We supply wall finishes to fitters of homes, small hotels and shops. They ask for a real-wood mosaic tile with a raised pattern, which one person can put up and which looks like one surface when the wall is done.

1. Volume: about 20,000 tiles a year, or 1,800 square metres.
2. Module: tiles are set out on a 300 x 300 mm grid. Each side of a tile must be within 1 mm of 300 mm.
3. Projection: our edge trims cover 15 mm. The tile must not stand out further than that, adhesive excluded.
4. Mass: at most 0.9 kg a tile, so that it stays within the 10 kg per square metre that our customers allow on painted plasterboard.
5. Relief: at least 3 mm between high and low parts, so that side light throws a clear shadow.
6. Pattern: it must run on across the joint into the next tile, whichever way up each tile is hung. No frame or border.
7. Colour: natural light and dark wood, without stain or paint. Between a quarter and a half of the face should be light.
8. Gaps: no joint in the face wider than 1 mm along its length. Small openings where corners meet are accepted.
9. Rooms: dry, heated rooms through summer and winter, without buckling or lifting.
10. Fixing: ordinary paste adhesive on a flat, dry, primed wall. No fixings through the face.
11. Part tiles: the fitter must be able to divide a tile in both directions with a hand knife alone, in steps of 100 mm or less.
12. Handling: a tile lifted by any one edge must hold together.
13. Cost: aim for 12 dollars a tile ex works, packing excluded.

# The design

**What the wall asks of the wood**

The loads are small. A 0.9 kg tile weighs 8.8 N, and its backing carries no more than that while the tile hangs still from one edge. Lifting it flat is harder on the mesh, as the check below shows. On the wall, each piece hangs from its own adhesive.

Moisture is the harder case. I estimate that hardwood moves about 0.7 per cent across its grain over a year indoors. A single carved panel would move 300 x 0.007 = 2.1 mm, all in one direction, and the joint beside it would exceed the 1 mm allowed. It would also need a saw to divide. So the face is made of small pieces with open joints between them.

**A relief that survives a quarter turn**

The obvious mosaic is a chequerboard of high and low squares. With an even number of squares a side, a quarter turn swaps high and low, so a turned tile no longer continues its neighbour. With an odd number, high meets high across every joint.

Triangles solve this. I divide each square cell along its diagonal into one thick and one thin right-angled triangle, and turn the thick one's right angle to the outer corner of each group of 2 x 2 cells. Four thin triangles then make a sunken diamond. The thick ones make a raised diamond in the middle of the tile, half diamonds at the sides and quarter diamonds at the corners. The relief is the same after every quarter turn, and the part diamonds complete themselves on the next tile.

The pattern repeats every two cells, so the number of cells a side must be even. Two would give 150 mm steps for part tiles, which is too coarse. Six would take 72 triangles, each laid by hand. Four gives a 75 mm pitch and 32 triangles.

**Two thicknesses, one outline**

The thick pieces are 12 mm and the thin ones 8 mm, with all backs in one plane, so the whole 4 mm difference shows at the front.

The 15 mm projection would allow about 14.7 and 10.7 mm, but mass rules that out. Sixteen triangles of 2,748 mm² make 44.0 cm³ for each millimetre of thickness. In dense boards of 820 kg/m³, the larger pair gives 44.0 x 25.4 x 0.82 = 916 g. The chosen pair gives 44.0 x 20 x 0.82 = 722 g. I declare 735 g with mesh and glue; lighter boards come out below that.

**Light and dark from one species**

The wood is acacia, whose heartwood is red-brown and whose sapwood is pale. One species gives both tones without stain, and the shop buys and planes one kind of board. Twelve of the 32 triangles are pale, which is 37.5 per cent of the face. One thick piece is picked from darker heartwood.

**Joints between swelling and saw scatter**

Each cell is 74.5 mm wide on the 75 mm pitch, which leaves 0.5 mm between cells. The diagonal joint is 0.5 mm as well. Sawing scatters by about 0.2 mm a piece. Stops in the laying tray keep this out of the grid joints, so the diagonal takes it all: two neighbours can together be 0.4 mm too long along a short side, where they have 0.7 mm. Much wider joints would break the 1 mm limit.

The grain runs along one short side of each triangle and turns by 90 degrees from each cell to the next. A 73 mm width moves about 0.5 mm. If all the grain ran one way, four cells would move 2 mm, as much as the four 0.5 mm joints in a module. With the grain turned, only two cells in each row move that way, and the total is 1 mm.

That is the whole year's movement. The shop keeps the wood at about 8 per cent moisture, near the middle of the range in heated rooms, until it is laid. Each width then moves only about 0.25 mm either way.

**Triangles straight off the saw**

At 640,000 triangles a year, the shape has to suit a saw and a hard stop. Strip is planed to 73 mm wide and cut square and at 45 degrees in turn, so the only waste along the strip is the kerf. Both thicknesses share the outline and the stop.

The short side along the grain is 74.15 mm. The strip is 1.15 mm narrower, which leaves a 1.15 mm flat on the tip where the fibres run across the point. A sharp point there would crumble. The other tip has its fibres running along it and stays sharp.

Laser cutting would char the sides, and these show at every step. The pieces are sanded before laying, because a belt can't reach the sunken faces afterwards.

**A back that a knife can divide**

A plywood back is the main alternative. At 2.7 mm it would fit: 14.7 mm thick, and 146 g more at 600 kg/m³. But it is hard to divide with a hand knife, it costs more than a textile, and it puts a second glue line between wood and wall.

I use a resin-set nylon mesh, 0.3 mm thick and 295 mm square, die-cut from a bought roll. The grid joints run straight across the tile, so a knife parts it from behind every 75 mm. Wall adhesive passes through the weave and grips each triangle. The mesh ends 2.25 mm inside the wood, out of sight.

**Laying face down**

The pieces are laid on their faces, so that glue and mesh can go on from above. A tray has a square nest for each cell, divided from the next by a 0.5 mm steel strip. Each triangle is pushed into its corner, with both short sides against the nest and the long side free. The thin ones lie on 4 mm pads, and a thin cork facing on floor and pads keeps the pieces in place under the glue roller. The nests are 8 mm deep for the thick pieces, so all backs stand 4 mm proud for gluing.

1. Lay the 16 thin triangles on the pads, then the 16 thick ones, and push each into its corner.
2. Roll cross-linking PVAc glue on the backs, keeping the sides dry.
3. Lay on the mesh, press flat and cure in the tray.
4. Turn the tile out and spray it with clear matt varnish as it lies on its back. The backs stay free of varnish for the wall adhesive, and nobody masks 32 loose pieces.
5. Check size and joints, flex the tile to find loose pieces, and pack it flat.

**Check against the brief**

- Volume: sawing and die-cutting suit 20,000 a year. Hand laying sets the pace: over 250 working days it is 80 tiles, or 2,560 triangles, a day. A timed trial must settle how many people and trays that takes.
- Module: met, 299.5 mm. In a nest of its own, with 0.1 mm of play a side, a triangle could shift 0.34 mm along a short side, and it may be sawn 0.2 mm short. From a 299.7 mm outline, that would leave 299.7 - 2 x 0.54 = 298.6 mm. With its two short sides against stops and the long side free, the tile measures 299.5 mm whatever the saw's scatter. The last check rejects a tile in which a triangle wasn't pushed home.
- Projection: met, 12.3 mm with the mesh.
- Mass: met, 735 g declared.
- Relief: met, 4 mm, with 1 mm in hand for planing scatter.
- Pattern: met in all four positions. The tones vary.
- Colour: met, 37.5 per cent pale.
- Gaps: 0.5 mm as drawn, but not yet shown to stay within 1 mm all year, with the wood's movement still to be tested. Loose nests with a 0.3 mm divider would give 0.3 + 2 x 0.54 = 1.4 mm. Against the stops, a grid joint reaches 0.5 + 0.25 = 0.75 mm in dry winter air. The diagonal takes the saw's scatter as well. With a short side of 74 mm it would reach (1 + 0.4 + 0.25) / 1.41 = 1.17 mm. At 74.15 mm it reaches (0.7 + 0.4 + 0.25) / 1.41 = 0.96 mm in winter, and in summer the longest pieces still leave (0.7 - 0.4 - 0.25) / 1.41 = 0.04 mm. That is almost nothing in hand on an estimated movement. The humidity test must show that every joint stays open in summer and within 1 mm in winter. If a diagonal joint doesn't, the saw's scatter must come down. Where tips meet, the opening reaches 3.5 mm from flat to flat.
- Rooms: to be tested through a full humidity cycle. The varnish doesn't seal the joints, so the tile is not for wet rooms.
- Fixing: paste adhesive through the mesh, with no holes in the face. The bond is to be tested. A thick triangle weighs only about 0.26 N.
- Part tiles: met, 75 mm steps both ways.
- Handling: to be tested. Held by a single triangle, the tile hangs almost its whole weight, about 7 N, on the mesh. Held flat and face down by one edge, it closes its joints at the thin faces, and three rows of cells pull the mesh with 5.4 N x 112 mm / 8 mm = 76 N. The test must include that lift.
- Cost: not costed. Materials and laying time must be priced against the 12 dollars before release. One species, one outline, a textile back and spraying the whole tile serve it.

The main trade-off is in the nests: loose ones would be quick to fill by hand but would let some tiles out of tolerance, and pushing each triangle against its stops takes longer. The fitter must also keep to the 300 mm grid, because tiles pushed tight together lose the 0.5 mm between them.

design.py (build123d, millimetres) builds the pieces and their assembly, and ends with product, the parts list, where each made piece names the folder of its shop programs. Its other words: bodies: what moves as one, the first standing still; joins: how the copies of a body hold; order: each copy with the way it comes from, and how far; stands: false if it is held, hung or bolted down; mounted: what a wall, door or bench holds; yearly: how many are made in a year; spec: the ratings, loads, sizes and flows of such a product.

FILE: design.py
"""Wood mosaic wall tile: 16 thick and 16 thin triangles, glued to a mesh in a relief of diamonds."""
from build123d import *


TILE = 300  # as laid, one joint included
CELLS = 4  # each way; a cell holds one thick and one thin triangle
JOINT = 0.5  # left open, for the wood to swell into
PITCH = TILE / CELLS
CELL = PITCH - JOINT

THICK = 12
RELIEF = 4
THIN = THICK - RELIEF
LEG = 74.15  # the short side that runs along the grain; sets the diagonal joint
TIP = 1.15  # flat on the short-grained tip, where a point would crumble
STRIP_WIDTH = LEG - TIP

MESH_THICKNESS = 0.3
MESH_INSET = 2.5
MESH_CORNER_RADIUS = 3
MESH_SIDE = TILE - 2 * MESH_INSET

# The laying tray sets the joints: it has a square nest for each cell, with strips as thick as JOINT between.
# Each triangle is pushed into its corner, against both short sides, and the thin ones lie on pads.
NEST_DEPTH = 8  # to the face of a thick piece, so that the backs stand proud for gluing

WOOD = "acacia"
MESH_MATERIAL = "fabric"  # resin-set nylon mesh

# Rows from back to front: R red heartwood, D dark heartwood, P pale sapwood.
THICK_TONES = ["RRPP", "PPRR", "RRRD", "PRRR"]
THIN_TONES = ["PPRR", "RPPR", "PRRR", "RPPR"]
# Turn of the thick triangle in each cell of the 2 x 2 repeat; the grain turns with it.
REPEAT = [[270, 180], [0, 90]]


def make_triangle(thickness):
    """Right angle at the origin, back on z = 0, grain along x."""
    with BuildPart() as triangle:
        with BuildSketch():
            Polygon((0, 0), (LEG, 0), (TIP, STRIP_WIDTH), (0, STRIP_WIDTH), align=None)
        extrude(amount=thickness)
    return triangle.part


def make_thick_triangle():
    return make_triangle(THICK)


def make_thin_triangle():
    return make_triangle(THIN)


def make_backing_mesh():
    # The open weave, which lets the wall adhesive through, is drawn as a plain sheet
    with BuildPart() as mesh:
        with BuildSketch():
            RectangleRounded(MESH_SIDE, MESH_SIDE, MESH_CORNER_RADIUS)
        extrude(amount=MESH_THICKNESS)
    return mesh.part


def places(tones, tone, turn=0):
    """Where the triangles of one tone lie; a half turn puts them in the other half of their cells."""
    middle = (CELLS - 1) / 2
    return [
        Pos((column - middle) * PITCH, (middle - row) * PITCH, MESH_THICKNESS)
        * Rot(Z=REPEAT[row % 2][column % 2] + turn)
        * Pos(-CELL / 2, -CELL / 2)
        for row in range(CELLS)
        for column in range(CELLS)
        if tones[row][column] == tone
    ]


def copies(piece, tones):
    """The names of all copies of one triangle."""
    return [
        f"{name} {piece}-{number + 1}"
        for name in ("Red", "Dark", "Pale")
        for number in range("".join(tones).count(name[0]))
    ]


if __name__ == "__main__":
    mesh, thick, thin = make_backing_mesh(), make_thick_triangle(), make_thin_triangle()
    assembly = Compound(children=[
        Location((0, 0, 0)) * mesh,  # Backing mesh-1
        *[place * thick for place in places(THICK_TONES, "R")],  # Red thick triangle
        *[place * thick for place in places(THICK_TONES, "D")],  # Dark thick triangle
        *[place * thick for place in places(THICK_TONES, "P")],  # Pale thick triangle
        *[place * thin for place in places(THIN_TONES, "R", turn=180)],  # Red thin triangle
        *[place * thin for place in places(THIN_TONES, "P", turn=180)],  # Pale thin triangle
    ])

thick_copies = copies("thick triangle", THICK_TONES)
thin_copies = copies("thin triangle", THIN_TONES)

product = {
    "name": "Wood mosaic wall tile",
    "yearly": 20000,  # an estimate: 1,800 square metres
    "pieces": {
        "Backing mesh": {"folder": "backing_mesh", "material": MESH_MATERIAL, "finish": "white fabric"},
        # The three finishes name tones only: all are the one wood under clear matt varnish
        "Red thick triangle": {"folder": "thick_triangle", "material": WOOD, "finish": "cherry"},
        "Dark thick triangle": {"folder": "thick_triangle", "material": WOOD, "finish": "mahogany"},
        "Pale thick triangle": {"folder": "thick_triangle", "material": WOOD, "finish": "maple"},
        "Red thin triangle": {"folder": "thin_triangle", "material": WOOD, "finish": "cherry"},
        "Pale thin triangle": {"folder": "thin_triangle", "material": WOOD, "finish": "maple"},
    },
    # Rigid once on the wall; until then the mesh lets the tile flex at its joints
    "bodies": {"tile": ["Backing mesh-1", *thick_copies, *thin_copies]},
    # Cross-linking PVAc on the bare backs only, with the sides left dry
    "joins": [[triangle, "Backing mesh-1", "glue"] for triangle in thick_copies + thin_copies],
    # The bare wood goes face down into the tray's nests, glue is rolled on the backs, and the mesh goes
    # on last. The tile cures in the tray, is turned out, and only then is varnished, lying on its back.
    "order": [
        {"put": thin_copies, "from": [0, 0, -1], "travel": 2 * THICK},
        {"put": thick_copies, "from": [0, 0, -1], "travel": 2 * THICK},
        {"put": ["Backing mesh-1"], "from": [0, 0, -1], "travel": 2 * THICK},
    ],
    "stands": False,
    # The wall adhesive passes through the mesh and grips each triangle as well
    "mounted": ["Backing mesh-1"],
    "spec": {"size": [TILE, TILE, THICK], "grams": 735},
}
